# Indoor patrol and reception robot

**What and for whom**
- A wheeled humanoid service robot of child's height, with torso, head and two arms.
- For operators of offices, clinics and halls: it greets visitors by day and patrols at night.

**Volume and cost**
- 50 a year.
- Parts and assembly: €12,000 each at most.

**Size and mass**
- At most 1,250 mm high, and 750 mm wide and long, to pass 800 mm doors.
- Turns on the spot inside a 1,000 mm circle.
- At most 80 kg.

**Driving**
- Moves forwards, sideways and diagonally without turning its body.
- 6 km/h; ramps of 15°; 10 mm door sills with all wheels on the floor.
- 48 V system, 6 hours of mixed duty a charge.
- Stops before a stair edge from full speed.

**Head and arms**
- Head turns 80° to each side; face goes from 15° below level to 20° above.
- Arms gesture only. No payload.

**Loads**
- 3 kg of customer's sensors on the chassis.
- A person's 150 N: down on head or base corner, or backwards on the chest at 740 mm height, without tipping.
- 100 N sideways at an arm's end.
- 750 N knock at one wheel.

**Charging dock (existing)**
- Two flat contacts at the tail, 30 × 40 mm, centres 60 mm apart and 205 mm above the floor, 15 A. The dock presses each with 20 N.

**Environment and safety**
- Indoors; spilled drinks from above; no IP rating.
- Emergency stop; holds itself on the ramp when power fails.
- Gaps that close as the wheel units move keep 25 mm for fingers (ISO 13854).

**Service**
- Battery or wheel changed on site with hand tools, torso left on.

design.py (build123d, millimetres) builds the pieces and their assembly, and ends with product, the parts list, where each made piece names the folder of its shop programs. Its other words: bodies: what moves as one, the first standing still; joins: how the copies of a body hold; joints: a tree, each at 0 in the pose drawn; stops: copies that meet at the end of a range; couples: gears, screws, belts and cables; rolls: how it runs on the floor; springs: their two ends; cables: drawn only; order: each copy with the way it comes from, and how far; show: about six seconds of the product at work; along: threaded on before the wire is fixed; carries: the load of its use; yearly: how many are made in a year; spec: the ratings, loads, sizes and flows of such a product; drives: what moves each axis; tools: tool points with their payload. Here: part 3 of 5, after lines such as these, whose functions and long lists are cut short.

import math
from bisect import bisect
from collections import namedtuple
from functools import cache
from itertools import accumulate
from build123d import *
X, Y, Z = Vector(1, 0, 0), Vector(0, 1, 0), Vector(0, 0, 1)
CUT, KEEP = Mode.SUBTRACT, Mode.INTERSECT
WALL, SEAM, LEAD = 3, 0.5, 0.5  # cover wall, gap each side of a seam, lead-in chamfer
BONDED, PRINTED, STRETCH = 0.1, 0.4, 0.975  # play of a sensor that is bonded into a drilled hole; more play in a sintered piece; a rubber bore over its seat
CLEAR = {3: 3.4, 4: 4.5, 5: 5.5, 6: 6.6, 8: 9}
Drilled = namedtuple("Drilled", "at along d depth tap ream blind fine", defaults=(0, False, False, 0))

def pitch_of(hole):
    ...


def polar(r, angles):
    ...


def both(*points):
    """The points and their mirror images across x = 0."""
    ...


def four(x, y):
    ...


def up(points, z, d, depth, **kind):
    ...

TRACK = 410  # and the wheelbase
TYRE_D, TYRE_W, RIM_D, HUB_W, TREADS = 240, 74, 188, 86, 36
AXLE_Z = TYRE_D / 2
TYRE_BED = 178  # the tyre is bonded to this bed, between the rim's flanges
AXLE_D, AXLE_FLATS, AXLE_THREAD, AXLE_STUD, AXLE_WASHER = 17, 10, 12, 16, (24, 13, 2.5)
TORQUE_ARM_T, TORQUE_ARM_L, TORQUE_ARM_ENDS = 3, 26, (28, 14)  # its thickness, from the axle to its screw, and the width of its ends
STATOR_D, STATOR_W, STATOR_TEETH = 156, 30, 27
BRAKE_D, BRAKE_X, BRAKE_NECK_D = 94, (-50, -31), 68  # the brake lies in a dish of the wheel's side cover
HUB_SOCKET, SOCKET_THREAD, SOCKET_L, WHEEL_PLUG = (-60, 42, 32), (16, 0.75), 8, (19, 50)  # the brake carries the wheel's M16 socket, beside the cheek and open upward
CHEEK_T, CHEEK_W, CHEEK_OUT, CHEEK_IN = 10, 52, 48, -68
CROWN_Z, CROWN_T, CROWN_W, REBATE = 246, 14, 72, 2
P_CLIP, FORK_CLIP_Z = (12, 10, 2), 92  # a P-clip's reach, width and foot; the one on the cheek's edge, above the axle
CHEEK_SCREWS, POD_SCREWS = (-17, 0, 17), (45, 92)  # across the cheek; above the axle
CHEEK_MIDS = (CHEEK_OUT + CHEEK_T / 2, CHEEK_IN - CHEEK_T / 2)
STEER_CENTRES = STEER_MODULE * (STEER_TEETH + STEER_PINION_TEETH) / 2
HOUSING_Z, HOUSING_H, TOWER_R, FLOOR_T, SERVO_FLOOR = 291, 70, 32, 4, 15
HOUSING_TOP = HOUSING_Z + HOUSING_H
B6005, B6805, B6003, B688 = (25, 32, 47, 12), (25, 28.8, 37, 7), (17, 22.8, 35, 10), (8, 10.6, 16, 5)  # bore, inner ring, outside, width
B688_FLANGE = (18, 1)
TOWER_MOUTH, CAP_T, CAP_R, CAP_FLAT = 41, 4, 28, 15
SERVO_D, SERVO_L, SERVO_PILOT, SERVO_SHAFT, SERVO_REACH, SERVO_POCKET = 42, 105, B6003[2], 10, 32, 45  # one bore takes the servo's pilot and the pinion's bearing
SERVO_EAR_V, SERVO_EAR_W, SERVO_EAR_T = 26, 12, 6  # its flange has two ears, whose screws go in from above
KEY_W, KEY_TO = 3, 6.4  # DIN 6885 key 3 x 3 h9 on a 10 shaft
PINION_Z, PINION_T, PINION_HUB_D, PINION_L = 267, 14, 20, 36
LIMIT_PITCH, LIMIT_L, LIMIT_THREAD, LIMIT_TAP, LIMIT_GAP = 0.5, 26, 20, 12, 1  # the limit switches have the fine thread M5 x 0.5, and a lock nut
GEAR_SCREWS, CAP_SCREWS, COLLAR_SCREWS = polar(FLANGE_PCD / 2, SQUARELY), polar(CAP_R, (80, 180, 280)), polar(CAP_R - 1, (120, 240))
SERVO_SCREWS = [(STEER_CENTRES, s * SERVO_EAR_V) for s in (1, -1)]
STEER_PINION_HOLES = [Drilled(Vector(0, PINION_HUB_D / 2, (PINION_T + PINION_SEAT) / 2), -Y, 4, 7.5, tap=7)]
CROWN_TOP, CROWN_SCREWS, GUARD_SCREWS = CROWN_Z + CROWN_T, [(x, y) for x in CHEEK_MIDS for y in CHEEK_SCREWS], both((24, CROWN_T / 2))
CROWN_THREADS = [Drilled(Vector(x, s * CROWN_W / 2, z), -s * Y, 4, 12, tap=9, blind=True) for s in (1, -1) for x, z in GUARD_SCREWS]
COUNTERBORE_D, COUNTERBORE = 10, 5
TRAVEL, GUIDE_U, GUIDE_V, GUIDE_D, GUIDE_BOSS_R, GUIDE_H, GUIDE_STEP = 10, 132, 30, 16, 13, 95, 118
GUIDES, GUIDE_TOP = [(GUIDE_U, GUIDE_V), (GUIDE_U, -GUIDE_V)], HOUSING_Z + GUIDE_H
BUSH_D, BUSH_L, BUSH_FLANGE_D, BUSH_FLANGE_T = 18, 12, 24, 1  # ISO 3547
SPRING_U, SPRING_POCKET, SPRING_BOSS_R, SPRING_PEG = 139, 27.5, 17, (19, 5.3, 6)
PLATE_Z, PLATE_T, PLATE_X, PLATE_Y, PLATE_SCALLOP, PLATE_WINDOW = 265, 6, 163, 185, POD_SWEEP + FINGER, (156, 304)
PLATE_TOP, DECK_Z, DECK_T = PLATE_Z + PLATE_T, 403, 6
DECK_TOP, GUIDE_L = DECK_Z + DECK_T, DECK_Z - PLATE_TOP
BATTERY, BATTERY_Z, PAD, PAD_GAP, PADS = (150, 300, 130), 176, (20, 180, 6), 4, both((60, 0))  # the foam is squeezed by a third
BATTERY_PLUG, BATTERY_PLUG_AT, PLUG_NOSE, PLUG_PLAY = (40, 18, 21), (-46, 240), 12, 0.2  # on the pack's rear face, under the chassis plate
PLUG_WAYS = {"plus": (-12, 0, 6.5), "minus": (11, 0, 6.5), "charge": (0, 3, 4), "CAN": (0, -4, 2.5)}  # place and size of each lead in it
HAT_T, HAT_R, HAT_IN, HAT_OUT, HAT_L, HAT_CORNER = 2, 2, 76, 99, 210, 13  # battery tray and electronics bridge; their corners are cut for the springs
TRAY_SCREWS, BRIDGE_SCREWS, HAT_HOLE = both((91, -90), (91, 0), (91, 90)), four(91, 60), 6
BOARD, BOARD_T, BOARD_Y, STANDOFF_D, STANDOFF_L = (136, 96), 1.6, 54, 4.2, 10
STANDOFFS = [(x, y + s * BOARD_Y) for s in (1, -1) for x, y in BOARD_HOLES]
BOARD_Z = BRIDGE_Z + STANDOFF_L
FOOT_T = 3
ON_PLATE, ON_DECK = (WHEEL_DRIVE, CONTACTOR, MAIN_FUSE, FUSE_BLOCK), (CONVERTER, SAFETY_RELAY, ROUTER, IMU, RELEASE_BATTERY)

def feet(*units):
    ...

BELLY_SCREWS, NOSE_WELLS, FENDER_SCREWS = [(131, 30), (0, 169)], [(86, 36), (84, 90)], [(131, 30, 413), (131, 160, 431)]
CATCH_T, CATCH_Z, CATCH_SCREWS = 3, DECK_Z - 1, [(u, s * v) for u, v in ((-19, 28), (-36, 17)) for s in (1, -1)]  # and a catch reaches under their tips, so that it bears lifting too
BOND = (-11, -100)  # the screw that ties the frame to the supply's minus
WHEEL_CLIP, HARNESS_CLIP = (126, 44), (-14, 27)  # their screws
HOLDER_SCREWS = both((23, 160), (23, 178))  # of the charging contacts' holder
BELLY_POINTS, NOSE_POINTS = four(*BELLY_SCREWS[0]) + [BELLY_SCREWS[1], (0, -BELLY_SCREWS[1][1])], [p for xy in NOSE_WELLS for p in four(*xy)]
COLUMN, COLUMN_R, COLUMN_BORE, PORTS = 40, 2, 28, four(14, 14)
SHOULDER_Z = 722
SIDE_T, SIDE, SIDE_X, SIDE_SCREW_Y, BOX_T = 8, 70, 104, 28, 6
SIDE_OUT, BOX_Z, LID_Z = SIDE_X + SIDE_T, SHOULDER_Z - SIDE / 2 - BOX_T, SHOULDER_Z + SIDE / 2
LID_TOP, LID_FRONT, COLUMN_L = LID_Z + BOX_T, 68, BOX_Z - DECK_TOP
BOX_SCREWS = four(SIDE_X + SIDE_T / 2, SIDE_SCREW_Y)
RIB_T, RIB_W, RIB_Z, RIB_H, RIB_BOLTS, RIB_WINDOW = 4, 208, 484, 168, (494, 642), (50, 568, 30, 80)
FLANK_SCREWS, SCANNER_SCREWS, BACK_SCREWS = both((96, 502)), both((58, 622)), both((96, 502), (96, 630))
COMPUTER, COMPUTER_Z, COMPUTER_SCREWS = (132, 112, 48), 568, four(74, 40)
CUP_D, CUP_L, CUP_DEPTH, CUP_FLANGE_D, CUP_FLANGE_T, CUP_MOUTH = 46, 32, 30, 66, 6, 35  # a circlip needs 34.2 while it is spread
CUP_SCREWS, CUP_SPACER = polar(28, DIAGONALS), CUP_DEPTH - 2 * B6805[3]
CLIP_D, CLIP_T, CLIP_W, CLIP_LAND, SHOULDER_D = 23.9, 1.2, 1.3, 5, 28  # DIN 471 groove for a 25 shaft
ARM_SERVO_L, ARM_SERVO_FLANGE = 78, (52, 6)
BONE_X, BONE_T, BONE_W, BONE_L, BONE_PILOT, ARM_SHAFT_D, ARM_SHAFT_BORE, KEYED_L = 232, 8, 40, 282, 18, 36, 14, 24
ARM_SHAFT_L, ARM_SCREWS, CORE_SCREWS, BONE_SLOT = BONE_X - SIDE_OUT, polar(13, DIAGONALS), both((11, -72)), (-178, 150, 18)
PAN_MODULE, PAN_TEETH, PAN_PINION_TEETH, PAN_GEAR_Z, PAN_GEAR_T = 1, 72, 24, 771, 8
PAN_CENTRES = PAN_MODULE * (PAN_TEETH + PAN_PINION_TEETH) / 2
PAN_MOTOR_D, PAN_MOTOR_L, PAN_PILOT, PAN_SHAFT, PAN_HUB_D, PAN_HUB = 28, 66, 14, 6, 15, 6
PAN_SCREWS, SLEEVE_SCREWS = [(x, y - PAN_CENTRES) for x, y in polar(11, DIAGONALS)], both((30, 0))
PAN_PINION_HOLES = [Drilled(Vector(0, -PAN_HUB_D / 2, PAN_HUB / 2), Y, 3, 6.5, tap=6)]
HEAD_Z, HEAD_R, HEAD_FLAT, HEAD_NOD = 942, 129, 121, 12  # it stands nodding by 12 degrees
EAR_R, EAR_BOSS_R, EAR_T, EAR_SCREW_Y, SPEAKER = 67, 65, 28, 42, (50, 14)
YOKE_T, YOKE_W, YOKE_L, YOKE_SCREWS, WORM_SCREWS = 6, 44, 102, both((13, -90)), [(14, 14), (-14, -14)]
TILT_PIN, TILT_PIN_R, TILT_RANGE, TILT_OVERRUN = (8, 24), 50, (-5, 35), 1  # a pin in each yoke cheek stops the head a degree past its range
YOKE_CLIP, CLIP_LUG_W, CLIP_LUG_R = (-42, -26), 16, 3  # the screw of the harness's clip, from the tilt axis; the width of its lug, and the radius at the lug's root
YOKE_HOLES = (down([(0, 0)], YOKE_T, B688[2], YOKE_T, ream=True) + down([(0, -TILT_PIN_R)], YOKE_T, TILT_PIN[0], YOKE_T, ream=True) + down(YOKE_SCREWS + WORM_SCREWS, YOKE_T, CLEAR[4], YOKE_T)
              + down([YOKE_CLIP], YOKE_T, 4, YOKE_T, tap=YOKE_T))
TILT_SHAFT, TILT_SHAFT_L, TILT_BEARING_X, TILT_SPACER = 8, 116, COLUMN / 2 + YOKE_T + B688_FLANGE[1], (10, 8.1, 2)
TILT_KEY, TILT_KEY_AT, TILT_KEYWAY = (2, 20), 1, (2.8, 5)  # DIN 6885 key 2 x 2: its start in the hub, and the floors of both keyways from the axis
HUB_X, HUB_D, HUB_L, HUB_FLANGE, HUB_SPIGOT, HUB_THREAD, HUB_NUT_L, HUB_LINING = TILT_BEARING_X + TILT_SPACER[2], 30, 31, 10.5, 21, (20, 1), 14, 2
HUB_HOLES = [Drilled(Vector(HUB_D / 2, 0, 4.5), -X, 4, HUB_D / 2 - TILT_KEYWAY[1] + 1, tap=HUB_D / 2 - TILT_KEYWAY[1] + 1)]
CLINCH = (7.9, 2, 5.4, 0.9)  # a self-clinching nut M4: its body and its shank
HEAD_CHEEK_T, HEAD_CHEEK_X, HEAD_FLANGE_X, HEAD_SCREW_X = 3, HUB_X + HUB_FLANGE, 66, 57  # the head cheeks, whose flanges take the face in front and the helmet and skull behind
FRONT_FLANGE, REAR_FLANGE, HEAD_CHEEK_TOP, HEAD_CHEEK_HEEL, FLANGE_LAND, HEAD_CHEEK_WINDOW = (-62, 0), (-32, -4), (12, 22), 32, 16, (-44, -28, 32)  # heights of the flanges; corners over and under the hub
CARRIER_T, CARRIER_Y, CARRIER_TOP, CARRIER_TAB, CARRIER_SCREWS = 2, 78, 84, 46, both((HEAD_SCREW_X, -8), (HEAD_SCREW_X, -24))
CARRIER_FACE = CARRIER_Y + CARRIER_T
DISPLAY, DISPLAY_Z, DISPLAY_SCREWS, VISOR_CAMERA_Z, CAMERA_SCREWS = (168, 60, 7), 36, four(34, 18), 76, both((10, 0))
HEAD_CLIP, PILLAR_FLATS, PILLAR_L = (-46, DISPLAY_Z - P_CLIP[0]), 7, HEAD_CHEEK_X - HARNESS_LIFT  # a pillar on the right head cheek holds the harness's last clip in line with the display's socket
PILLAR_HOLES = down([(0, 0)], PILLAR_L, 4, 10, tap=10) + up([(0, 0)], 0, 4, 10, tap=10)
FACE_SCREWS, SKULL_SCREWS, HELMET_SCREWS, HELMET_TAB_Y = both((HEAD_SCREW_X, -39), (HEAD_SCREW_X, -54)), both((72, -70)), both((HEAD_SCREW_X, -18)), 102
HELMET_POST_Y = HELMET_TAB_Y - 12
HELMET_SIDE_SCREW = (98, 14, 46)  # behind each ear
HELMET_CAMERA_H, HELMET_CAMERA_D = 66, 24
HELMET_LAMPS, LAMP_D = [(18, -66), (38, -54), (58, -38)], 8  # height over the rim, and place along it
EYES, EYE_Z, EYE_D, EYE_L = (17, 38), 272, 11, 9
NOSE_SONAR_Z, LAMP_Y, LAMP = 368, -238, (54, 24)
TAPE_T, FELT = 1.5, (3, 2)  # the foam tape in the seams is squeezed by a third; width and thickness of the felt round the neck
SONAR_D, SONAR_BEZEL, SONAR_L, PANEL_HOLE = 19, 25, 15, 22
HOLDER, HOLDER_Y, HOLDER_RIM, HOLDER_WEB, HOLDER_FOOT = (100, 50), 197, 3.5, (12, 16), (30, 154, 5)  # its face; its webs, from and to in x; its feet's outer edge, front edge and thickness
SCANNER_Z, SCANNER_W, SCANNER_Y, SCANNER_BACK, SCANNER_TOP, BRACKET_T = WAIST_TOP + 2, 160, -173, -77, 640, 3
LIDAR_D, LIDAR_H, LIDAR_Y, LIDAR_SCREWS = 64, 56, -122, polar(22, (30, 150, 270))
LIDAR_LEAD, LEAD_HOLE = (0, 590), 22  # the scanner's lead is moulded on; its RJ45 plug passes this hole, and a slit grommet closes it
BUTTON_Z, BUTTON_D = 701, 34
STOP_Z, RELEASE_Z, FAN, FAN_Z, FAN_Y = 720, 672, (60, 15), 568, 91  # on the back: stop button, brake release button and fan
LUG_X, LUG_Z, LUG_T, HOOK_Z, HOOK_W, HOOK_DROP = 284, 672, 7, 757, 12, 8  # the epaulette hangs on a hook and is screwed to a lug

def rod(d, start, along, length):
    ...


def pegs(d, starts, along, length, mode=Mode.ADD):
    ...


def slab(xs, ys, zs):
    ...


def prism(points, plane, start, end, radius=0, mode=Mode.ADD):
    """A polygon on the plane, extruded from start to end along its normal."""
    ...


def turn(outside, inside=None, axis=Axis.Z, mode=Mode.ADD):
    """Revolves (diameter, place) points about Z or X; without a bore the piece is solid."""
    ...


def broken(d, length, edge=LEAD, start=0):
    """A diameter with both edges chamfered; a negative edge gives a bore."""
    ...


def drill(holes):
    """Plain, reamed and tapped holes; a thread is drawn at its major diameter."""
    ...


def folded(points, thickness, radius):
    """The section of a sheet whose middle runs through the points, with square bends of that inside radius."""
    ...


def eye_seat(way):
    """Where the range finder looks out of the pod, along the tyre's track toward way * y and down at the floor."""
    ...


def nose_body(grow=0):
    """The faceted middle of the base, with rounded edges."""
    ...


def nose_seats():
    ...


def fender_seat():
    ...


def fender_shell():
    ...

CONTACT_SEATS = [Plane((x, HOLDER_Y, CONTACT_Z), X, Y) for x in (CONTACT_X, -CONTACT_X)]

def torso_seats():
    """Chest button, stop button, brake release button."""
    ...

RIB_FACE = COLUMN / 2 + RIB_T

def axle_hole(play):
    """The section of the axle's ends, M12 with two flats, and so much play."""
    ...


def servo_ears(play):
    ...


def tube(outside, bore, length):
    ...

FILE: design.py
def make_yoke_cheek():
    """Its origin is the tilt axis. On the right its lug points to the rear, and takes the harness's clip."""
    x, z = YOKE_CLIP
    with BuildPart() as cheek:
        with BuildSketch() as outline:
            with Locations((0, YOKE_W / 2)):
                RectangleRounded(YOKE_W, YOKE_L + YOKE_W / 2, 6, align=(Align.CENTER, Align.MAX))
            SlotCenterPoint((x / 2, z), YOKE_CLIP, CLIP_LUG_W)
            fillet(outline.vertices().sort_by_distance((-YOKE_W / 2, z, 0))[:2], CLIP_LUG_R)
        extrude(amount=YOKE_T)
        drill(YOKE_HOLES)
    return cheek.part


def head_cheek_side(front, rear):
    """A head cheek seen along the tilt axis, with its two ends drawn out to these places."""
    (low, high), (rear_low, rear_high), (half, top), (y, z, window) = FRONT_FLANGE, REAR_FLANGE, HEAD_CHEEK_TOP, HEAD_CHEEK_WINDOW
    first, last = TILT_RANGE[0] - TILT_OVERRUN, TILT_RANGE[1] + TILT_OVERRUN
    with BuildSketch() as side:
        Polygon((front, low), (HEAD_CHEEK_HEEL, low), (HELMET_POST_Y - FLANGE_LAND, rear_low), (rear, rear_low), (rear, rear_high), (HELMET_POST_Y - FLANGE_LAND, rear_high),
                (half, top), (-half, top), (FLANGE_LAND - CARRIER_Y, high), (front, high), align=None)
        SlotCenterPoint((HEAD_CLIP[0], HEAD_CLIP[1] / 2), HEAD_CLIP, CLIP_LUG_W)
        fillet(side.vertices().sort_by_distance((HEAD_CLIP[0], high, 0))[:2], CLIP_LUG_R)
        with Locations(HEAD_CLIP):
            Circle(CLEAR[4] / 2, mode=CUT)
        SlotArc(Edge.make_circle(TILT_PIN_R, start_angle=270 - HEAD_NOD + first, end_angle=270 - HEAD_NOD + last), TILT_PIN[0] + 0.6, mode=CUT)
        with Locations((y, z)):
            Circle(window / 2, mode=CUT)
    return side.sketch


FRONT_FLANGE_HOLES = [(z, CLINCH[2]) for _, z in CARRIER_SCREWS[::2]] + [(z, 4) for _, z in FACE_SCREWS[::2]]
REAR_FLANGE_HOLES = [(z, CLINCH[2]) for _, z in HELMET_SCREWS[::2]]


def hub_seat(side):
    return Drilled(Vector(side * HEAD_CHEEK_X, 0, 0), side * X, HUB_SPIGOT, HEAD_CHEEK_T, ream=True)


def make_head_cheek_a():
    """A channel that spans the head from face to skull; the yoke's stop pin runs in its slot"""
    t = HEAD_CHEEK_T
    x, front, rear = HEAD_CHEEK_X + t / 2, t / 2 - CARRIER_Y, HELMET_POST_Y - t / 2
    with BuildPart() as cheek:
        extrude(folded([(HEAD_FLANGE_X, front), (x, front), (x, rear), (HEAD_FLANGE_X, rear)], t, t), HEAD_R, both=True)
        extrude(Plane.YZ * head_cheek_side(-HEAD_R, HEAD_R), HEAD_R, dir=X, mode=KEEP)
        for y, holes in ((front, FRONT_FLANGE_HOLES), (rear, REAR_FLANGE_HOLES)):
            add([rod(d, (HEAD_SCREW_X, y - t / 2, z), Y, t) for z, d in holes], mode=CUT)
        drill([hub_seat(1)])
    return cheek.part


def make_head_cheek_b():
    with BuildPart() as cheek:
        add(mirror(make_head_cheek_a(), Plane.YZ, mode=Mode.PRIVATE))
    return cheek.part


CARRIER_HOLES = ([(x, z, CLEAR[3]) for x, z in [(a, DISPLAY_Z + b) for a, b in DISPLAY_SCREWS] + [(a, VISOR_CAMERA_Z) for a, _ in CAMERA_SCREWS]]
                 + [(x, z, 4) for x, z in FACE_SCREWS] + [(x, z, CLEAR[4]) for x, z in CARRIER_SCREWS] + [(0, DISPLAY_Z, 20)])


def make_head_carrier():
    """A plate across the head cheeks for display, camera and microphone; its own screws clamp it to their flanges."""
    low, high = FRONT_FLANGE
    half = [(HEAD_FLANGE_X, low), (HEAD_FLANGE_X, high), (CARRIER_TAB, DISPLAY_Z), (CARRIER_TAB, CARRIER_TOP)]
    with BuildPart() as carrier:
        with BuildSketch() as outline:
            Polygon(half + [(-x, z) for x, z in half[::-1]], align=None)
            fillet(outline.vertices(), 4)
            for x, z, d in CARRIER_HOLES:
                with Locations((x, z)):
                    Circle(d / 2, mode=CUT)
        extrude(amount=CARRIER_T)
    return carrier.part


# ---------------------------------------------------------------- bought units, to their outside sizes
AXLE_ENDS = ((1, CHEEK_OUT), (-1, -CHEEK_IN))
AXLE_SHOULDERS, AXLE_END_L = (CHEEK_OUT - AXLE_WASHER[2], -CHEEK_IN), CHEEK_T + TORQUE_ARM_T + AXLE_STUD  # the outer cheek bears on a washer, the inner on the brake's face
ROTOR_BOSS_D, ROTOR_BOSS_X = 30, -54


def make_hub_stator():
    """The hub motor's fixed axle, whose M12 ends have flats, and its wound stator."""
    with BuildPart() as stator:
        with BuildSketch(Plane.YZ):
            Circle(STATOR_D / 2)
            with PolarLocations(STATOR_D / 2, STATOR_TEETH):
                Rectangle(16, 3, mode=CUT)
            Circle(STATOR_D / 2 - 26, mode=CUT)
        extrude(amount=STATOR_W / 2, both=True)
        turn([(STATOR_D - 28, -23), (STATOR_D - 18, -15), (STATOR_D - 18, 15), (STATOR_D - 28, 23)],
             [(STATOR_D - 50, -23), (STATOR_D - 50, -3), (AXLE_D - 1, -3), (AXLE_D - 1, 3), (STATOR_D - 50, 3), (STATOR_D - 50, 23)], Axis.X)  # windings and web
        pegs(AXLE_D, [(CHEEK_IN, 0, 0)], X, sum(AXLE_SHOULDERS))
        for (s, x), shoulder in zip(AXLE_ENDS, AXLE_SHOULDERS):
            extrude(Plane.YZ.offset(s * shoulder) * axle_hole(0), x + AXLE_END_L - shoulder, dir=s * X)
    return stator.part


def make_wheel_brake():
    (back, face), (x, y, z), d = BRAKE_X, HUB_SOCKET, SOCKET_THREAD[0]
    with BuildPart() as brake:
        turn([(BRAKE_NECK_D - 2, CHEEK_IN), (BRAKE_NECK_D, CHEEK_IN + 1), (BRAKE_NECK_D, back), (BRAKE_D - 4, back), (BRAKE_D, back + 2), (BRAKE_D, face)],
             [(AXLE_D, CHEEK_IN), (AXLE_D, ROTOR_BOSS_X - 1), (ROTOR_BOSS_D + 0.2, ROTOR_BOSS_X - 1), (ROTOR_BOSS_D + 0.2, face)], Axis.X)
        prism([(BRAKE_NECK_D / 4, 4), (y, 4), (y + d / 2 + 1, 14), (y + d / 2 + 1, z - 1), (BRAKE_NECK_D / 4, z - 1)], Plane.YZ, CHEEK_IN + 1, back, 2)
        pegs(d, [(x, y, z + SOCKET_L)], -Z, 2 * SOCKET_L)
    return brake.part


def make_wheel_plug():
    """Keyed, with a coupling nut M16 x 0.75; its origin is the nut's mouth."""
    (d, length), bore = WHEEL_PLUG, SOCKET_THREAD[0]
    with BuildPart() as plug:
        turn(broken(d, 14) + [(d - 2, 14), (d - 2, length - 12), (d - 5, length - 10), (d - 7, length)], [(bore, 0), (bore, SOCKET_L), (0, SOCKET_L), (0, length)])
    return plug.part


def make_hub_rotor():
    """Flanged rim, magnet ring and both side covers with their bearings and screws."""
    side, seat, dish = HUB_W / 2, TYRE_W / 2, BRAKE_X[1] + 1
    with BuildPart() as rotor:
        rim = [(RIM_D - 20, side), (RIM_D - 5, side - 2), (RIM_D, seat + 2), (RIM_D, seat), (TYRE_BED, seat)]
        ring = [(TYRE_BED - 14, side - 4), (TYRE_BED - 8, 32), (TYRE_BED - 8, 16), (STATOR_D + 1.5, 16)]
        turn([(ROTOR_BOSS_D, ROTOR_BOSS_X), (ROTOR_BOSS_D, dish), (BRAKE_D + 3, dish), (BRAKE_D + 3, -side), *[(d, -x) for d, x in rim], *rim[::-1], (64, side), (56, side + 1), (24, side + 1)],
             [(AXLE_D + 0.06, ROTOR_BOSS_X), (AXLE_D + 0.06, -14), (46, -14), (50, dish + 4), (BRAKE_D + 11, dish + 4), (BRAKE_D + 11, -side + 4), *[(d, -x) for d, x in ring], *ring[::-1],
              (50, side - 4), (46, 28), (AXLE_D + 0.06, 28), (AXLE_D + 0.06, side + 1)], Axis.X)
        for s in (1, -1):
            pegs(7, [(s * side, y, z) for y, z in polar(RIM_D / 2 - 16, range(0, 360, 60))], s * X, 1.2)
    return rotor.part


def make_tyre():
    r, w, seat = TYRE_D / 2, TYRE_W / 2, TYRE_BED / 2
    with BuildPart() as tyre:
        with BuildSketch(Plane.XZ):
            with BuildLine():
                Polyline((w, r - 15), (w, seat), (-w, seat), (-w, r - 15))
                ThreePointArc((-w, r - 15), (3 - w, r - 7), (11 - w, r - 2.5))
                ThreePointArc((11 - w, r - 2.5), (0, r), (w - 11, r - 2.5))
                ThreePointArc((w - 11, r - 2.5), (w - 3, r - 7), (w, r - 15))
            make_face()
            with Locations(both((8, r), (19, r))):
                Rectangle(2.5, 7, mode=CUT)
        revolve(axis=Axis.X)
        add([slab((s * 8, s * 40), (-1.2, 1.2), (r - 6 + 3, r + 1)).rotate(Axis.Z, 18 * s).rotate(Axis.X, 360 * (k + (s + 1) / 4) / TREADS) for s in (1, -1) for k in range(TREADS)], mode=CUT)
    return tyre.part


def make_inner_ring(bearing):
    bore, shoulder, _, width = bearing
    with BuildPart() as ring:
        turn([(shoulder, 0), (shoulder, width)], broken(bore, width, -0.3))
    return ring.part


def make_outer_ring(bearing):
    _, shoulder, outside, width = bearing
    with BuildPart() as ring:
        turn(broken(outside, width, 0.3), [(shoulder + 0.1, 0), (shoulder + 0.1, width)])
    return ring.part


def make_flanged_ring():
    d, thick = B688_FLANGE
    with BuildPart() as ring:
        add([make_outer_ring(B688), tube(d, B688[2] - 1, thick)])
    return ring.part


def make_grommet():
    with BuildPart() as grommet:
        turn([(LEAD_HOLE + 1, -1.5), (LEAD_HOLE + 3, 0), (LEAD_HOLE, 0), (LEAD_HOLE, BRACKET_T), (LEAD_HOLE + 4, BRACKET_T), (LEAD_HOLE + 3, BRACKET_T + 1.5)], [(5, -1.5), (5, BRACKET_T + 1.5)])
    return grommet.part


def make_p_clip(d):
    """Its origin is its screw; the cable runs along y."""
    reach, width, foot = P_CLIP
    loop = Vector(reach, -width / 2, d / 2 + 1.5)
    with BuildPart() as clip:
        prism([(-width / 2, -width / 2), (reach, -width / 2), (reach, width / 2), (-width / 2, width / 2)], Plane.XY, 0, foot)
        pegs(d + 2.8, [loop], Y, width)
        pegs(d, [loop], Y, width, CUT)
        pegs(CLEAR[4], [(0, 0, 0)], Z, foot, CUT)
    return clip.part


def make_clip_pillar():
    with BuildPart() as pillar:
        with BuildSketch():
            RegularPolygon(PILLAR_FLATS / 2, 6, major_radius=False)
        extrude(amount=PILLAR_L)
        drill(PILLAR_HOLES)
    return pillar.part


LOCKNUT_H = 9


def make_locknut():
    """KMK 5, M25 x 1.5, with a locking insert of its own."""
    with BuildPart() as nut:
        turn([(32, 0), (38, 1.7), (38, LOCKNUT_H)], [(25, 0), (25, LOCKNUT_H)])
        with BuildSketch(), PolarLocations(19, 4):
            Rectangle(4, 5)
        extrude(amount=LOCKNUT_H, mode=CUT)
    return nut.part


def make_circlip():
    """DIN 471, 25 x 1.2."""
    with BuildPart() as clip:
        with BuildSketch():
            Circle(15)
            with Locations(both((3.7, 13.6))):
                Circle(2.2)
                Circle(1, mode=CUT)
            Circle(CLIP_D / 2, mode=CUT)
            Rectangle(3, 20, align=(Align.CENTER, Align.MIN), mode=CUT)
        extrude(amount=CLIP_T)
    return clip.part


def gearmotor(d, length, pilot, shaft):
    """A planetary gearmotor that stands on its front face: gearbox, motor, then encoder and drive."""
    gearbox, motor = 0.45 * length, 0.82 * length
    turn([(pilot, -2), (pilot, 0), (d, 0), (d, gearbox), (d - 2, gearbox), (d - 2, gearbox + 2), (d - 0.5, gearbox + 2), (d - 0.5, motor), (d - 2, motor), (d - 2, length - 2), (d - 6, length)],
         [(shaft + 0.04, -2), (shaft + 0.04, 16), (0, 16), (0, length)])


def keyed_shaft(reach, key):
    with BuildPart() as shaft:
        turn(broken(SERVO_SHAFT - 0.02, reach + 15, start=-reach))
        add(slab((0, KEY_TO - 0.2), (0.02 - KEY_W / 2, KEY_W / 2 - 0.02), (1 - reach, 1 - reach + key)))
    return shaft.part


PAN_MOTOR_HOLES = up([(x, y + PAN_CENTRES) for x, y in PAN_SCREWS], 0, 3, 7, tap=7)


def make_steering_servo():
    with BuildPart() as servo:
        gearmotor(SERVO_D, SERVO_L, SERVO_PILOT - 0.04, SERVO_SHAFT)
        with BuildSketch():
            add(servo_ears(0))
            Circle(SERVO_D / 2 - 1, mode=CUT)
        extrude(amount=SERVO_EAR_T)
        drill(up([(0, v) for _, v in SERVO_SCREWS], 0, CLEAR[5], SERVO_EAR_T))
    return servo.part


def make_steering_servo_shaft():
    return keyed_shaft(SERVO_REACH, 18)


def make_shoulder_servo():
    size, thick = ARM_SERVO_FLANGE
    with BuildPart() as servo:
        gearmotor(SERVO_D, ARM_SERVO_L, CUP_MOUTH - 0.5, SERVO_SHAFT)
        with BuildSketch():
            RectangleRounded(size, size, 6)
            Circle(SERVO_D / 2 - 1, mode=CUT)
        extrude(amount=thick)
        drill(up(CUP_SCREWS, 0, CLEAR[4], thick))
    return servo.part


def make_shoulder_servo_shaft():
    """It floats on its key in the shoulder shaft, which only its own bearings hold lengthwise."""
    return keyed_shaft(SERVO_REACH - 2, 22)


def make_pan_motor():
    with BuildPart() as motor:
        gearmotor(PAN_MOTOR_D, PAN_MOTOR_L, PAN_PILOT - 0.04, PAN_SHAFT)
        drill(PAN_MOTOR_HOLES)
    return motor.part


def make_pan_motor_shaft():
    reach = PAN_GEAR_Z + PAN_GEAR_T - LID_Z
    with BuildPart() as shaft:
        turn(broken(PAN_SHAFT - 0.02, reach + 15, 0.3, -reach))
        add(slab((-5, 5), (PAN_SHAFT / 2 - 0.5, 5), (-reach, -BOX_T)), mode=CUT)
    return shaft.part


WORM_HOLES = [Drilled(Vector(s * COLUMN / 2, s * y, z), -s * X, 4, 9, tap=9) for y, z in WORM_SCREWS for s in (1, -1)]
WORM_Z, WORM_END = -14, 104


def make_tilt_motor():
    """A self-locking worm gearmotor with a shaft through it."""
    with BuildPart() as motor:
        prism([(-22, -32), (36, -32), (36, 22), (-22, 22)], Plane.YZ, -COLUMN / 2, COLUMN / 2, 6)
        pegs(32, [(0, 36, WORM_Z)], Y, WORM_END - 48)
        pegs(28, [(0, WORM_END - 12, WORM_Z)], Y, 12)
        pegs(TILT_SHAFT + 0.04, [(-COLUMN, 0, 0)], X, 2 * COLUMN, CUT)
        drill(WORM_HOLES)
    return motor.part


def make_tilt_key():
    """Its origin is the slip hub's."""
    size, length = TILT_KEY
    with BuildPart() as key:
        with BuildSketch(Plane.YZ.offset(TILT_KEYWAY[0])), Locations((0, TILT_KEY_AT + length / 2)):
            SlotOverall(length, size, rotation=90)
        extrude(amount=size)
    return key.part


def make_tilt_motor_shaft():
    with BuildPart() as shaft:
        turn(broken(TILT_SHAFT - 0.02, TILT_SHAFT_L, start=-TILT_SHAFT_L / 2), axis=Axis.X)
        add([Plane((s * HUB_X, 0, 0), Y, s * X) * make_tilt_key() for s in (1, -1)], mode=CUT)
    return shaft.part


HUB_NUT_Z, HUB_WASHERS = HUB_FLANGE + HEAD_CHEEK_T, 7  # where the second lining lies; lining, thrust washer and disc spring together


def make_slip_hub():
    """The keyed hub of a friction torque limiter, with its flange and first lining."""
    face, spigot, threaded = HUB_FLANGE - HUB_LINING, HUB_SPIGOT - 0.06, HUB_NUT_Z + HUB_WASHERS - 2
    with BuildPart() as hub:
        turn(broken(HUB_D, face) + [(HUB_D - 1, HUB_FLANGE), (spigot, HUB_FLANGE), (spigot, threaded - LEAD), (HUB_THREAD[0], threaded)] + broken(HUB_THREAD[0], HUB_L)[2:], broken(TILT_SHAFT, HUB_L, -0.3))
        add(slab((0, TILT_KEYWAY[1]), (-TILT_KEY[0] / 2 - 0.01, TILT_KEY[0] / 2 + 0.01), (0, HUB_L)), mode=CUT)
        drill(HUB_HOLES)
    return hub.part


def make_slip_hub_nut():
    """The limiter's second lining, keyed thrust washer, disc spring and adjusting nut, drawn as one"""
    bore = HUB_SPIGOT + 0.2
    with BuildPart() as nut:
        turn([(HUB_D - 1, 0), (HUB_D - 1, HUB_LINING), (HUB_D, HUB_LINING), (HUB_D, HUB_WASHERS - 2), (bore + 3, HUB_WASHERS)], [(bore, 0), (bore, HUB_WASHERS)])
        with BuildSketch(Plane.XY.offset(HUB_WASHERS)):
            RegularPolygon(27 / 2, 6, major_radius=False)
            Circle(HUB_THREAD[0] / 2, mode=CUT)
        extrude(amount=HUB_NUT_L - HUB_WASHERS)
    return nut.part


def make_limit_sensor():
    """Inductive, with an M5 x 0.5 barrel."""
    with BuildPart() as sensor:
        turn([(4, 0), (4, 0.5), (5, 0.5), (5, LIMIT_THREAD), (4, LIMIT_THREAD), (4, LIMIT_L)])
    return sensor.part


def make_guide_bush():
    """A wrapped steel bush, lined with bronze and PTFE. Its flange lies on the housing: it sets the depth, and is the buffer's thrust washer."""
    bore, length = GUIDE_D + 0.06, BUSH_L - BUSH_FLANGE_T
    with BuildPart() as bush:
        turn([(BUSH_D - 0.6, -length), (BUSH_D + 0.05, 0.8 - length), (BUSH_D + 0.05, 0), (BUSH_FLANGE_D, 0), (BUSH_FLANGE_D, BUSH_FLANGE_T)], broken(bore, BUSH_L, -0.3, -length))
    return bush.part

def seam_tape(cover, rank=0):
    """Foam tape on a cover's edge in the seam across the robot, on its left; rank counts that seam's runs from the top."""
    with BuildPart() as tape:
        edges = [face for face in cover.faces().filter_by(Plane.XZ) if abs(face.center().Y + SEAM) < 0.01 and face.center().X > 0]
        extrude(sorted(edges, key=lambda face: -face.center().Z)[rank], TAPE_T, dir=Y)
    return tape.part


@cache
def make_fender_bead():
    """The sealant in the seam between a fender and the nose."""
    with BuildPart() as bead:
        add(fender_shell())
        add(nose_body(SEAM), mode=KEEP)
        add(nose_body(), mode=CUT)
    return bead.part


def plug_nose(play):
    """What goes into the battery's socket: one cut corner keys it, and a barb latches it."""
    x, y = (size / 2 - 2 + play for size in BATTERY_PLUG[:2])
    with BuildPart() as nose:
        prism([(-x, -y), (x, -y), (x, y - 4), (x - 4, y), (-x, y)], Plane.XY, 0, PLUG_NOSE + play)
        prism([(y, 6 - play), (y + 0.7, 6 - play), (y + 0.7, 7), (y, 10)], Plane.YZ, -5 - play, 5 + play)
    return nose.part


def make_battery():
    (width, length, height), (x, z) = BATTERY, BATTERY_PLUG_AT
    with BuildPart() as battery:
        Box(width, length, height, align=(Align.CENTER, Align.CENTER, Align.MIN))
        fillet(battery.edges(), 5)
        add(Plane((x, length / 2, z - BATTERY_Z), X, -Y) * plug_nose(PLUG_PLAY), mode=CUT)
    return battery.part


def make_battery_plug():
    """Keyed and latching, with both poles, the charging pole and the management board's CAN; its origin is the socket's mouth."""
    width, height, length = BATTERY_PLUG
    with BuildPart() as plug:
        prism(four(width / 2, height / 2), Plane.XY, 0, -length, 3)
        add(plug_nose(0))
        add([rod(d + PLUG_PLAY, (x, y, -length), Z, length + PLUG_NOSE) for x, y, d in PLUG_WAYS.values()], mode=CUT)
    return plug.part


def make_unit(unit, fins=0):
    """A cased unit on a foot plate, with a step round its top."""
    width, length, height = unit.size
    reach = [max(size / 2, *(abs(screw[k]) + 6 for screw in unit.screws)) for k, size in enumerate(unit.size[:2])]
    with BuildPart() as case:
        prism(four(*reach), Plane.XY, 0, FOOT_T, 3)
        prism(four(width / 2, length / 2), Plane.XY, FOOT_T, height - 6, 2)
        prism(four(width / 2 - 4, length / 2 - 4), Plane.XY, height - 6, height)
        for k in range(fins):
            y = (k + 0.5) * length / fins - length / 2
            add([slab((s * width / 2, s * (width / 2 - 3)), (y - 2, y + 2), (FOOT_T + 4, height)) for s in (1, -1)], mode=CUT)
        drill(up(unit.screws, 0, CLEAR[4], FOOT_T))
    return case.part


def make_computer():
    """Fanless; it stands on its mounting plate."""
    width, height, depth = COMPUTER
    with BuildPart() as computer:
        prism(four(COMPUTER_SCREWS[0][0] + 6, height / 2), Plane.XY, 0, FOOT_T, 3)
        prism(four(width / 2, height / 2), Plane.XY, FOOT_T, depth, 3)
        add([slab((x - 2.5, x + 2.5), (-height, height), (depth - 10, depth)) for x in range(-54, 55, 9)], mode=CUT)
        drill(up(COMPUTER_SCREWS, 0, CLEAR[4], FOOT_T))
    return computer.part


LIDAR_HOLES = up(LIDAR_SCREWS, 0, 3, 7, tap=7)
DISPLAY_HOLES, CAMERA_HOLES = up(DISPLAY_SCREWS, 0, 3, 5, tap=5), up(CAMERA_SCREWS, 0, 3, 5, tap=5)


def make_laser_scanner():
    with BuildPart() as lidar:
        turn([(LIDAR_D, 0), (LIDAR_D, 30), (LIDAR_D - 6, 32), (LIDAR_D - 14, LIDAR_H - 5), (LIDAR_D - 12, LIDAR_H - 5), (LIDAR_D - 12, LIDAR_H - 2), (LIDAR_D - 16, LIDAR_H)])
        drill(LIDAR_HOLES)
    return lidar.part


def make_display():
    with BuildPart() as display:
        prism(four(DISPLAY[0] / 2, DISPLAY[1] / 2), Plane.XY, 0, DISPLAY[2], 2)
        drill(DISPLAY_HOLES)
    return display.part


def make_visor_camera():
    with BuildPart() as camera:
        prism(four(15, 7), Plane.XY, 0, 9, 2)
        turn([(12, 9), (12, 24), (9, 26)])
        drill(CAMERA_HOLES)
    return camera.part


def make_microphone():
    with BuildPart() as microphone:
        prism(four(14, 7), Plane.XY, 0, 5, 2)
        pegs(9, [(0, 0, 5)], Z, 5)
    return microphone.part


def panel_sensor(hole, length, bezel, height):
    """A sensor or lamp that is bonded into a cover from outside; the cover's face is z = 0."""
    d = hole - BONDED
    with BuildPart() as piece:
        turn([(d - 1.5, -length), (d, 1.5 - length), (d, 0), (bezel, 0), (bezel, height - 0.8), (bezel - 1.6, height), (0.7 * d, height), (0.7 * d, height - 0.5)])
    return piece.part


def make_sonar():
    return panel_sensor(SONAR_D, SONAR_L, SONAR_BEZEL, 2)


def make_helmet_camera():
    return panel_sensor(HELMET_CAMERA_D, 26, HELMET_CAMERA_D + 4, 3)


def make_helmet_lamp():
    return panel_sensor(LAMP_D, 12, LAMP_D + 1.5, 1.6)


PANEL_L = 34


def panel_unit(head):
    """A lamp or switch for a 22 panel hole, M22 x 1; the panel's face is z = 0."""
    with BuildPart() as piece:
        turn([(PANEL_HOLE - 3, -PANEL_L), (PANEL_HOLE - 3, -16), (PANEL_HOLE, -16), (PANEL_HOLE, 0), *head])
    return piece.part


def make_signal_lamp():
    d, height = LAMP
    return panel_unit([(d, 0), (d, 7), (d - 3, 7), (d - 3, height - 4), (d - 6, height - 1), (d - 16, height)])


def make_chest_button():
    return panel_unit([(BUTTON_D, 0), (BUTTON_D, 2), (BUTTON_D - 4, 5), (22, 5), (22, 3.5), (20, 3.5), (20, 6)])


def make_stop_button():
    return panel_unit([(30, 0), (30, 8), (22, 8), (22, 14), (40, 14), (40, 21), (34, 25), (18, 27)])


def make_release_button():
    """It lifts the brakes only while it is held; its collar guards it from a knock."""
    return panel_unit([(30, 0), (30, 8), (24, 8), (24, 3), (22, 3), (22, 6)])


def make_isolator():
    with BuildPart() as switch:
        add(panel_unit([(48, 0), (48, 5), (32, 7), (32, 10)]))
        prism(four(5, 20), Plane.XY, 10, 24, 4)
    return switch.part


def make_range_finder():
    """Sender and receiver on one body, which watch a fan of floor for drops and for what lies in the way; its origin lies on the pod's skin."""
    half = (EYES[1] - EYES[0]) / 2
    with BuildPart() as finder:
        prism(four(half + 6, 6), Plane.XY, -EYE_L - 4, -EYE_L, 5)
        pegs(EYE_D - BONDED, [(half, 0, 0), (-half, 0, 0)], -Z, EYE_L)
    return finder.part


def make_speaker():
    d, depth = SPEAKER
    with BuildPart() as speaker:
        turn([(24, 0), (24, 6), (d - 6, depth - 4), (d, depth - 4), (d, depth), (d - 6, depth), (14, depth - 4)])
    return speaker.part


def make_fan():
    size, depth = FAN
    with BuildPart() as fan:
        prism(four(size / 2, size / 2), Plane.XY, 0, depth, 4)
        turn([(size - 4, 2), (size - 4, depth)], [(26, 2), (26, depth)], mode=CUT)
        with BuildSketch() as vents:
            Circle(size / 2 - 2)
            Circle(13, mode=CUT)
            Rectangle(size, 4, mode=CUT), Rectangle(4, size, mode=CUT)
        extrude(amount=2, mode=CUT)
        pegs(4, [(x, y, 0) for x, y in four(25, 25)], Z, depth, CUT)
    return fan.part


# ---------------------------------------------------------------- standard parts
HEADS = {"ISO4762": {3: (5.5, 3), 4: (7, 4), 5: (8.5, 5), 6: (10, 6)}, "ISO7380": {3: (5.7, 1.65), 4: (7.6, 2.2), 5: (9.5, 2.75)}, "TAPPING": {3.5: (6.6, 2.9)}}
KEYS, NUTS = {3: 2.5, 3.5: 2.5, 4: 3, 5: 4, 6: 5}, {"ISO7040 M12": (12, 18, 10.8, 3.6), "ISO7040 M5": (5, 8, 4.7, 1.5), "ISO10511 M4": (4, 7, 3.2, 1.8), "ISO4035 M5x0.5": (5, 8, 2.5, 0), "panel nut M22x1": (22, 26, 4, 0)}


@cache
def make_screw(name):
    kind, size = name.split()
    d, length = (float(v) for v in size.lstrip("M").split("x"))
    tip = [(0.7, -length), (d, 2.8 - length)] if kind == "TAPPING" else [(0.78 * d, -length), (d, 0.12 * d - length)]
    head, height = HEADS[kind][d] if kind in HEADS else (d, 0)
    top = {"ISO4762": [(head, 0), (head, 0.9 * height), (0.9 * head, height)], "ISO4026": []}.get(kind, [(head, 0), (head, 0.25 * height), (0.85 * head, 0.65 * height), (0.55 * head, height)])
    with BuildPart() as screw:
        turn(tip + [(d, 0)] + top)
        with BuildSketch(Plane.XY.offset(height)):
            RegularPolygon((KEYS[d] if kind == "ISO4762" else d / 2 if kind == "ISO4026" else KEYS[d] - 0.5) / 2, 6, major_radius=False)
        extrude(amount=-0.55 * height or -d / 2, mode=CUT)
    return screw.part


@cache
def make_nut(name):
    d, flats, height, insert = NUTS[name]
    with BuildPart() as nut:
        with BuildSketch():
            RegularPolygon(flats / 2, 6, major_radius=False)
            Circle(d / 2, mode=CUT)
        extrude(amount=height)
        if insert:
            turn([(0.94 * flats, height), (0.8 * flats, height + insert)], [(d, height), (d, height + insert)])
    return nut.part


def make_clinch_nut():
    d, height, shank, depth = CLINCH
    with BuildPart() as nut:
        turn([(shank, -depth), (shank, 0), (d, 0), (d, height)], [(4, -depth), (4, height)])
    return nut.part


def make_dowel(d, length):
    with BuildPart() as pin:
        turn(broken(d, length, d / 10))
    return pin.part


def make_diamond_pin(d, length, shank):
    """On its round shank stands a head, a sliding fit, on which four flats leave two lands, on y: it locates across x, and gives room along it"""
    land, waist, head, lead = d / 6, d / 3, d - 0.02, 0.4
    with BuildPart() as pin:
        turn([(d - 2 * lead, 0), (d, lead), (d, shank), (head, shank), (head, length - lead), (head - 2 * lead, length)])
        for s in (1, -1):
            prism([(s * land, d / 2), (s * waist, 0), (s * land, -d / 2), (s * d, -d / 2), (s * d, d / 2)], Plane.XY, shank, length, mode=CUT)
    return pin.part


# ---------------------------------------------------------------- where the copies stand
def seat(at, out, across=None):
    """The place of a piece whose z points out of the work."""
    return (Plane(at, z_dir=out) if across is None else Plane(at, across, out)).location


def heads(points, z, out=Z):
    return [seat((x, y, z), out) for x, y in points]


def each(frames, *places):
    return [frame * place for frame in frames for place in places]


CORNERS = {"front left": (1, -1), "rear left": (1, 1), "rear right": (-1, 1), "front right": (-1, -1)}
FORKS = [Location((x * TRACK / 2, y * TRACK / 2, 0), (0, 0, 90 - 90 * x)) for x, y in CORNERS.values()]
UNITS = [Location((x * TRACK / 2, y * TRACK / 2, 0), (0, 0, math.degrees(math.atan2(-y, -x)))) for x, y in CORNERS.values()]
WHEELS, TWICE = each(FORKS, Pos(0, 0, AXLE_Z)), [Location(), Rot(0, 0, 180)]  # TWICE: left and right, or nose and tail
SERVO_AT, PINION_AT = Pos(STEER_CENTRES, 0, HOUSING_Z + SERVO_FLOOR), Pos(STEER_CENTRES, 0, PINION_Z)
BEARING_Z = (HOUSING_Z + FLOOR_T, HOUSING_TOP - B6005[3])
SHOULDERS = each(TWICE, seat((SIDE_OUT, 0, SHOULDER_Z), X, Y))
ARM_SERVOS = each(TWICE, seat((SIDE_X, 0, SHOULDER_Z), -X, Y))
CUPS = SHOULDERS + [seat((0, 0, LID_Z), -Z, X)]
CUP_SEATS = Pos(0, 0, 0), Pos(0, 0, CUP_DEPTH - B6805[3])
PAN_PINION_AT = Location((0, -PAN_CENTRES, PAN_GEAR_Z - PAN_HUB), (0, 0, 180 / PAN_PINION_TEETH))
TILT_AT = Pos(0, 0, HEAD_Z)
HEAD = TILT_AT * Rot(HEAD_NOD, 0, 0)
HUBS, EARS = ([HEAD * seat((s * x, 0, 0), s * X, Y) for s in (1, -1)] for x in (HUB_X, HEAD_FLAT))
YOKES = each(TWICE, TILT_AT * seat((COLUMN / 2, 0, 0), X, Y))
TILT_BEARINGS = [TILT_AT * seat((s * TILT_BEARING_X, 0, 0), -s * X) for s in (1, -1)]
CLINCH_NUTS = ([HEAD * seat((x, HEAD_CHEEK_T - CARRIER_Y, z), Y) for x, z in CARRIER_SCREWS] + [HEAD * seat((x, HELMET_POST_Y - HEAD_CHEEK_T, z), -Y) for x, z in HELMET_SCREWS])
CONTACTS = [plane.location for plane in CONTACT_SEATS]
SPRING_PEGS = each(UNITS, Pos(SPRING_U, 0, PLATE_TOP)) + each(UNITS, seat((SPRING_U, 0, DECK_Z), -Z))
FAN_AT = seat((0, FAN_Y, FAN_Z), -Y, X)
TORQUE_ARMS = each(WHEELS, *[seat((x, 0, 0), X, Y) for x in (CHEEK_OUT + CHEEK_T, CHEEK_IN - CHEEK_T - TORQUE_ARM_T)])
CATCHES = each(UNITS, Pos(0, 0, CATCH_Z - CATCH_T))
MICROPHONE_Z, WASHER = -48, (17, 6.4, 3)


def on_carrier(z):
    return HEAD * seat((0, -CARRIER_FACE, z), -Y, X)


def standing(unit, z):
    return [Pos(x, y, z) for x, y in unit.places]


def sonar_places():
    """Nose, tail and the four fenders."""
    corner = fender_seat()
    at = lambda v, x, y: (x * v.X, -y * v.Y, v.Z)
    return each(TWICE, nose_seats()[0].location) + [seat(at(corner.origin, x, y), at(corner.z_dir, x, y)) for x, y in CORNERS.values()]


def finder_places():
    return [fork * eye_seat(way).location for fork, way in zip(FORKS, (-1, 1, -1, 1))]


def panel_places():
    """Signal lamp, isolator, chest button, stop button, brake release button."""
    return each(TWICE, nose_seats()[1].location) + [plane.location for plane in torso_seats()]


# Each wheel's loom is held on the fork and under the deck, and the head's harness under the neck, on the yoke and in the head.
FORK_CLIPS = each(WHEELS, seat((CHEEK_MIDS[1], -CHEEK_W / 2, FORK_CLIP_Z), -Y, X))
WHEEL_CLIPS = [seat((x * WHEEL_CLIP[0], y * WHEEL_CLIP[1], DECK_Z), -Z, (x, 0, 0)) for x, y in CORNERS.values()]
PILLAR_AT = HEAD * seat((-HEAD_CHEEK_X, *HEAD_CLIP), X, Z)
HARNESS_CLIPS = [Pos(*HARNESS_CLIP, BOX_Z + BOX_T), YOKES[1] * seat((*YOKE_CLIP, YOKE_T), Z, -X), PILLAR_AT * Pos(0, 0, PILLAR_L)]

# Screws and set screws in metal are set with medium thread locker.
SCREWS = {
    "Cheek screw": ("ISO4762 M5x25", each(FORKS, *heads(CROWN_SCREWS, CROWN_TOP))),
    "Torque arm screw": ("ISO4762 M5x12", each(WHEELS, *[seat((s * (x + CHEEK_T + TORQUE_ARM_T), 0, TORQUE_ARM_L), s * X) for s, x in AXLE_ENDS])),
    "Guard screw": ("ISO7380 M4x10", each(FORKS, *[seat(hole.at + Z * CROWN_Z - hole.along * WALL, -hole.along) for hole in CROWN_THREADS])),
    "Gear screw": ("ISO4762 M5x25", each(UNITS, *heads(GEAR_SCREWS, CROWN_Z + COUNTERBORE, -Z))),
    "Servo screw": ("ISO4762 M5x16", each(UNITS, *heads(SERVO_SCREWS, HOUSING_Z + SERVO_FLOOR + SERVO_EAR_T))),
    "Cap screw": ("ISO4762 M4x12", each(UNITS, *heads(CAP_SCREWS, HOUSING_TOP + CAP_T))),
    "Collar screw": ("ISO7380 M3x6", each(UNITS, *heads(COLLAR_SCREWS, HOUSING_TOP + CAP_T + WALL))),
    "Pinion set screw": ("ISO4026 M4x5", each(UNITS, PINION_AT * seat(STEER_PINION_HOLES[0].at - Y * 0.01, Y))),
    "Pod screw": ("ISO7380 M4x12", each(WHEELS, *[seat((x, 0, z), out) for x, out in ((CHEEK_OUT + CHEEK_T + WALL, X), (CHEEK_IN - CHEEK_T - WALL, -X)) for z in POD_SCREWS])),
    "Lower rod screw": ("ISO4762 M6x20", each(UNITS, *heads(GUIDES, PLATE_Z - WASHER[2], -Z))),
    "Upper rod screw": ("ISO4762 M6x20", each(UNITS, *heads(GUIDES, DECK_TOP + WASHER[2]))),
    "Peg screw": ("ISO7380 M5x12", each(SPRING_PEGS, Pos(0, 0, SPRING_PEG[2]))),
    "Tray screw": ("ISO4762 M5x8", heads(TRAY_SCREWS, PLATE_Z - HAT_T, -Z)),
    "Bridge screw": ("ISO4762 M5x8", heads(BRIDGE_SCREWS, PLATE_TOP + HAT_T)),
    "Clip screw": ("ISO4762 M4x8", each(WHEEL_CLIPS + FORK_CLIPS + HARNESS_CLIPS, Pos(0, 0, P_CLIP[2]))),
    "Pillar screw": ("ISO4762 M4x8", [PILLAR_AT * seat((0, 0, -HEAD_CHEEK_T), -Z)]),
    "Board screw": ("ISO7380 M3x6", heads(STANDOFFS, BOARD_Z + BOARD_T)),
    "Chassis unit screw": ("ISO4762 M4x8", heads(feet(*ON_PLATE), PLATE_TOP + FOOT_T)),
    "Deck unit screw": ("ISO4762 M4x8", heads(feet(*ON_DECK), DECK_TOP + FOOT_T)),
    "Bond screw": ("ISO4762 M4x6", heads([BOND], DECK_TOP)),
    "Column foot screw": ("ISO4762 M6x20", heads(PORTS, DECK_Z, -Z)),
    "Column head screw": ("ISO4762 M6x20", heads(PORTS, BOX_Z + BOX_T)),
    "Rib bolt": ("ISO4762 M5x55", [seat((0, -RIB_FACE, z), -Y) for z in RIB_BOLTS]),
    "Computer screw": ("ISO4762 M4x8", [seat((x, RIB_FACE + FOOT_T, COMPUTER_Z + z), Y) for x, z in COMPUTER_SCREWS]),
    "Shoulder floor screw": ("ISO4762 M4x16", heads(BOX_SCREWS, BOX_Z, -Z)),
    "Shoulder deck screw": ("ISO4762 M4x16", heads(BOX_SCREWS, LID_TOP)),
    "Shoulder servo screw": ("ISO4762 M4x20", each(ARM_SERVOS, *heads(CUP_SCREWS, ARM_SERVO_FLANGE[1]))),
    "Arm screw": ("ISO4762 M4x16", each(SHOULDERS, *heads(ARM_SCREWS, ARM_SHAFT_L + BONE_T))),
    "Upper arm screw": ("TAPPING 3.5x16", each(SHOULDERS, *heads(CORE_SCREWS, ARM_SHAFT_L + BONE_T))),
    "Epaulette screw": ("TAPPING 3.5x16", each(TWICE, seat((LUG_X, 0, LUG_Z - LUG_T), -Z))),
    "Wrist screw": ("ISO4762 M4x12", each(TWICE, seat((BONE_X + BONE_T / 2, 0, SHOULDER_Z - BONE_L - WALL), -Z))),
    "Neck cartridge screw": ("ISO7380 M4x12", heads(CUP_SCREWS, LID_TOP)),
    "Pan motor screw": ("ISO4762 M3x12", heads(PAN_SCREWS, LID_TOP)),
    "Pan set screw": ("ISO4026 M3x5", [PAN_PINION_AT * seat(PAN_PINION_HOLES[0].at, -Y)]),
    "Neck screw": ("ISO4762 M4x25", heads(PORTS, PAN_GEAR_Z, -Z)),
    "Sleeve screw": ("TAPPING 3.5x16", heads(SLEEVE_SCREWS, PAN_GEAR_Z, -Z)),
    "Yoke screw": ("ISO4762 M4x12", each(YOKES, *heads(YOKE_SCREWS + WORM_SCREWS, YOKE_T))),
    "Hub set screw": ("ISO4026 M4x10", each(HUBS, seat((TILT_KEYWAY[0] + TILT_KEY[0] + 10, 0, HUB_HOLES[0].at.Z), X))),
    "Carrier screw": ("ISO7380 M4x8", [HEAD * seat((x, -CARRIER_FACE, z), -Y) for x, z in CARRIER_SCREWS]),
    "Display screw": ("ISO7380 M3x6", each([on_carrier(DISPLAY_Z)], *heads(DISPLAY_SCREWS, -CARRIER_T, -Z)) + each([on_carrier(VISOR_CAMERA_Z)], *heads(CAMERA_SCREWS, -CARRIER_T, -Z))),
    "Face screw": ("TAPPING 3.5x16", [HEAD * seat((x, HEAD_CHEEK_T - CARRIER_Y, z), Y) for x, z in FACE_SCREWS]),
    "Skull screw": ("TAPPING 3.5x16", [HEAD * seat((x, WALL, z), Y) for x, z in SKULL_SCREWS]),
    "Helmet screw": ("ISO7380 M4x25", [HEAD * seat((x, HELMET_TAB_Y + WALL, z), Y) for x, z in HELMET_SCREWS]),
    "Helmet side screw": ("TAPPING 3.5x13", [HEAD * seat((s * (HELMET_SIDE_SCREW[0] + WALL), *HELMET_SIDE_SCREW[1:]), s * X) for s in (1, -1)]),
    "Ear screw": ("TAPPING 3.5x13", each(EARS, *heads(both((EAR_SCREW_Y, 0)), WALL))),
    "Fender screw": ("TAPPING 3.5x13", [seat((sx * x, sy * y, z), -Z) for sx, sy in CORNERS.values() for x, y, z in FENDER_SCREWS]),
    "Catch screw": ("TAPPING 3.5x13", each(CATCHES, *heads(CATCH_SCREWS, 0, -Z))),
    "Nose screw": ("ISO4762 M4x8", heads(NOSE_POINTS, DECK_TOP + WALL)),
    "Belly screw": ("ISO4762 M4x8", heads(BELLY_POINTS, PLATE_Z - WALL, -Z)),
    "Holder screw": ("ISO4762 M4x10", heads(HOLDER_SCREWS, PLATE_Z - HOLDER_FOOT[2], -Z)),
    "Flank screw": ("ISO4762 M4x8", [seat((x, -RIB_FACE - WALL, z), -Y) for x, z in FLANK_SCREWS]),
    "Back screw": ("ISO4762 M4x8", [seat((x, RIB_FACE + WALL, z), Y) for x, z in BACK_SCREWS]),
    "Bracket screw": ("ISO4762 M4x60", [seat((x, SCANNER_BACK - BRACKET_T, z), -Y) for x, z in SCANNER_SCREWS]),
    "Scanner screw": ("ISO7380 M3x8", heads([(x, y + LIDAR_Y) for x, y in LIDAR_SCREWS], SCANNER_Z, -Z)),
    "Fan screw": ("TAPPING 3.5x25", each([FAN_AT], *heads(four(25, 25), FAN[1]))),
}


def put(piece, places):
    return [place * piece for place in places]


def screws(name):
    size, places = SCREWS[name]
    return put(make_screw(size), places)


# ---------------------------------------------------------------- the product
def copies(name, count, group=0):
    """The names of count copies; group picks the corner or side that they belong to."""
    return [f"{name}-{group * count + k + 1}" for k in range(count)]


def some(counts, group=0):
    return [copy for name, count in counts.items() for copy in copies(name, count, group)]


def all_screws(name):
    return copies(name, len(SCREWS[name][1]))


def made(material, finish, *names, **more):
    return {name: {"folder": name.lower().replace(" ", "_"), "material": material, "finish": finish, **more} for name in names}


def bought(what, finish, **grams):
    return {name.replace("_", " "): {"bought": what, "finish": finish, "grams": mass} for name, mass in grams.items()}


def tapped(holes):
    return [{"male": False, "d": hole.d, "pitch": pitch_of(hole), "from": hole.at, "to": hole.at + hole.along * hole.tap} for hole in holes if hole.tap]


def thread(male, d, pitch, start, end):
    return [{"male": male, "d": d, "pitch": pitch, "from": [0, 0, start], "to": [0, 0, end]}]


WHITE, BLACK, AL, SHEET_AL = "#f1f1ee paint", "#17181a paint", "aluminium 6061-T6", "aluminium 5052-H32"
PIECES = {
    **made("ASA", WHITE, "Pod inner", "Pod outer A", "Pod outer B", "Nose cover", "Fender A", "Fender B"), **made("ASA", "#17181a plastic", "Pod collar"),
    **made("PA12", WHITE, "Chest shell", "Back shell", "Epaulette", "Forearm", "Face shell", "Skull shell"), **made("PA12", BLACK, "Belly front", "Belly rear", "Upper arm", "Wrist cap", "Neck sleeve", "Ear"),
    **made("PA12", "#123fa8 paint", "Helmet"), **made("PA12", "#17181a plastic", "Gear guard A", "Gear guard B", "Contact holder"), **made("acetal (POM)", "white plastic", "Cable bush"), **made("foam", "black foam", "Battery pad"),
    **made("acrylic", "#15161a plastic", "Visor"),
    **made(AL, "black anodised aluminium", "Steering housing"), **made(SHEET_AL, BLACK, "Scanner bracket"),
    **made(AL, "aluminium", "Fork cheek", "Fork crown", "Fender catch", "Bearing cap", "Steering outer spacer", "Steering inner spacer", "Torso rib", "Shoulder floor", "Shoulder side", "Shoulder deck", "Bearing cartridge",
           "Cartridge outer spacer", "Cartridge inner spacer", "Shoulder shaft", "Arm bone", "Neck spindle", "Neck post", "Yoke cheek", "Pan gear"),
    **made("aluminium 6063-T6", "aluminium", "Column"), **made(SHEET_AL, "aluminium", "Battery tray", "Electronics bridge", "Head carrier", "Head cheek A", "Head cheek B"),
    **made("mild steel S235", BLACK, "Chassis plate"), **made(AL, "black anodised aluminium", "Deck"), **made("structural steel S355", "zinc steel", "Torque arm"),
    **made("alloy steel 42CrMo4", "blackened steel", "Steering spindle", "Steering gear", "Steering pinion"),
    **made("hardened shaft steel", "steel", "Guide rod"), **made("spring steel", "steel", "Suspension spring", "Rebound spring"),
    **made("brass C360", "brass", "Pan pinion"), **made("brass C260", "nickel", "Charging contact"),
    **made("FR4", "green", "Power board", "Motion board"),
    **bought("hub servo motor 48 V 200 W, 8 N m at 240 rpm, with Hall sensors, encoder, spring-applied brake 24 V 16 N m and bonded solid tyre 240 x 74", "steel",
             Hub_stator=1700, Wheel_brake=750, Hub_rotor=1450, Tyre=950),
    **bought("planetary servo gearmotor 24 V 60 W, 50:1, with two-bolt flange, multi-turn absolute encoder and CAN drive", "black paint", Steering_servo=640, Steering_servo_shaft=40),
    **bought("planetary servo gearmotor 24 V 20 W, 200:1, with absolute encoder and CAN drive", "black paint", Shoulder_servo=470, Shoulder_servo_shaft=35),
    **bought("planetary servo gearmotor 24 V 10 W, 100:1, with multi-turn absolute encoder and CAN drive", "steel", Pan_motor=170, Pan_motor_shaft=10),
    **bought("self-locking worm servo gearmotor 24 V 15 W, 600:1, with absolute encoder and CAN drive", "steel", Tilt_motor=370, Tilt_motor_shaft=35),
    **bought("friction torque limiter 30 x 31, 0.5 to 5 N m, bore 8 with keyway, set to 2.5 N m", "steel", Slip_hub=85),
    **bought("the torque limiter's adjusting nut with disc spring, thrust washer and lining", "steel", Slip_hub_nut=28), **bought("parallel key DIN 6885 A 2 x 2 x 20", "steel", Tilt_key=0.6),
    **bought("spacer ring 10 x 8.1 x 2", "steel", Tilt_spacer=0.4), **bought("keyed round plug M16 x 0.75, 3 poles 10 A and 11 signal poles, IP67", "black plastic", Wheel_plug=25),
    **bought("flanged PTFE-lined plain bush ISO 3547, 16 x 18 x 12", "steel", Guide_bush=6), **bought("self-locking nut KMK 5 M25x1.5", "steel", Locknut=30),
    **bought("hardened steel diamond locating pin 4 x 20, shank 12", "steel", Gear_dowel=1.7), **bought("hardened steel diamond locating pin 4 x 12, shank 6", "steel", Neck_diamond_pin=1),
    **bought("nylon P-clip 7", "black plastic", Wheel_cable_clip=1), **bought("nylon P-clip 6", "black plastic", Harness_clip=1),
    **bought("steel hexagon spacer M4 x 35, 7 across flats, tapped at both ends", "zinc steel", Clip_pillar=10),
    **bought("thick washer DIN 7349 6.4 x 17 x 3", "zinc steel", Rod_washer=4.5), **bought("slit cable grommet 22 x 3, bore 5", "black rubber", Grommet=3),
    **bought("flanged ball bearing F688ZZ 8 x 16 x 5", "steel", Tilt_bearing_outer=3, Tilt_bearing_inner=1.3),
    **bought("brass washer DIN 9021 4.3 x 12 x 1", "brass", Contact_washer=0.8), **bought("brass spacer 8 x 4.3 x 3", "brass", Contact_sleeve=0.9),
    **bought("circlip DIN 471 25x1.2", "blackened steel", Circlip=2), **bought("panel nut M22x1", "black plastic", Panel_nut=2), **bought("nylon spacer 19 x 5.3 x 6", "white plastic", Spring_peg=1.8),
    **bought("polyurethane buffer 24 x 16 x 9", "black rubber", Droop_buffer=2.8), **bought("polyurethane buffer 24 x 16 x 6", "black rubber", Bump_buffer=1.9),
    **{name: {"bought": f"self-adhesive closed-cell EPDM foam tape 3 x 1.5, cut for the {name.split()[0].lower()} seam", "finish": "#d8d8d4 foam", "material": "foam", "grams": 0.2}
       for name in ("Shoulder tape", "Flank tape", "Nose tape", "Fender tape")},
    **bought("polyurethane seam sealant, a left bead", "#e6e6e2 rubber", Fender_bead_A=0.8), **bought("polyurethane seam sealant, a right bead", "#e6e6e2 rubber", Fender_bead_B=0.8),
    **bought("self-adhesive felt strip 3 x 2", "black felt", Neck_felt=0.6),
    **bought("inductive limit switch M5 x 0.5, 24 V, range 1.5", "steel", Limit_sensor=3), **bought("optical range finder 12 V 0.3 W, 8 x 8 zones over 60 degrees, range 2 m, CAN", "black plastic", Range_finder=8),
    **bought("ultrasonic sensor 12 V 0.3 W, CAN", "black plastic", Sonar=12),
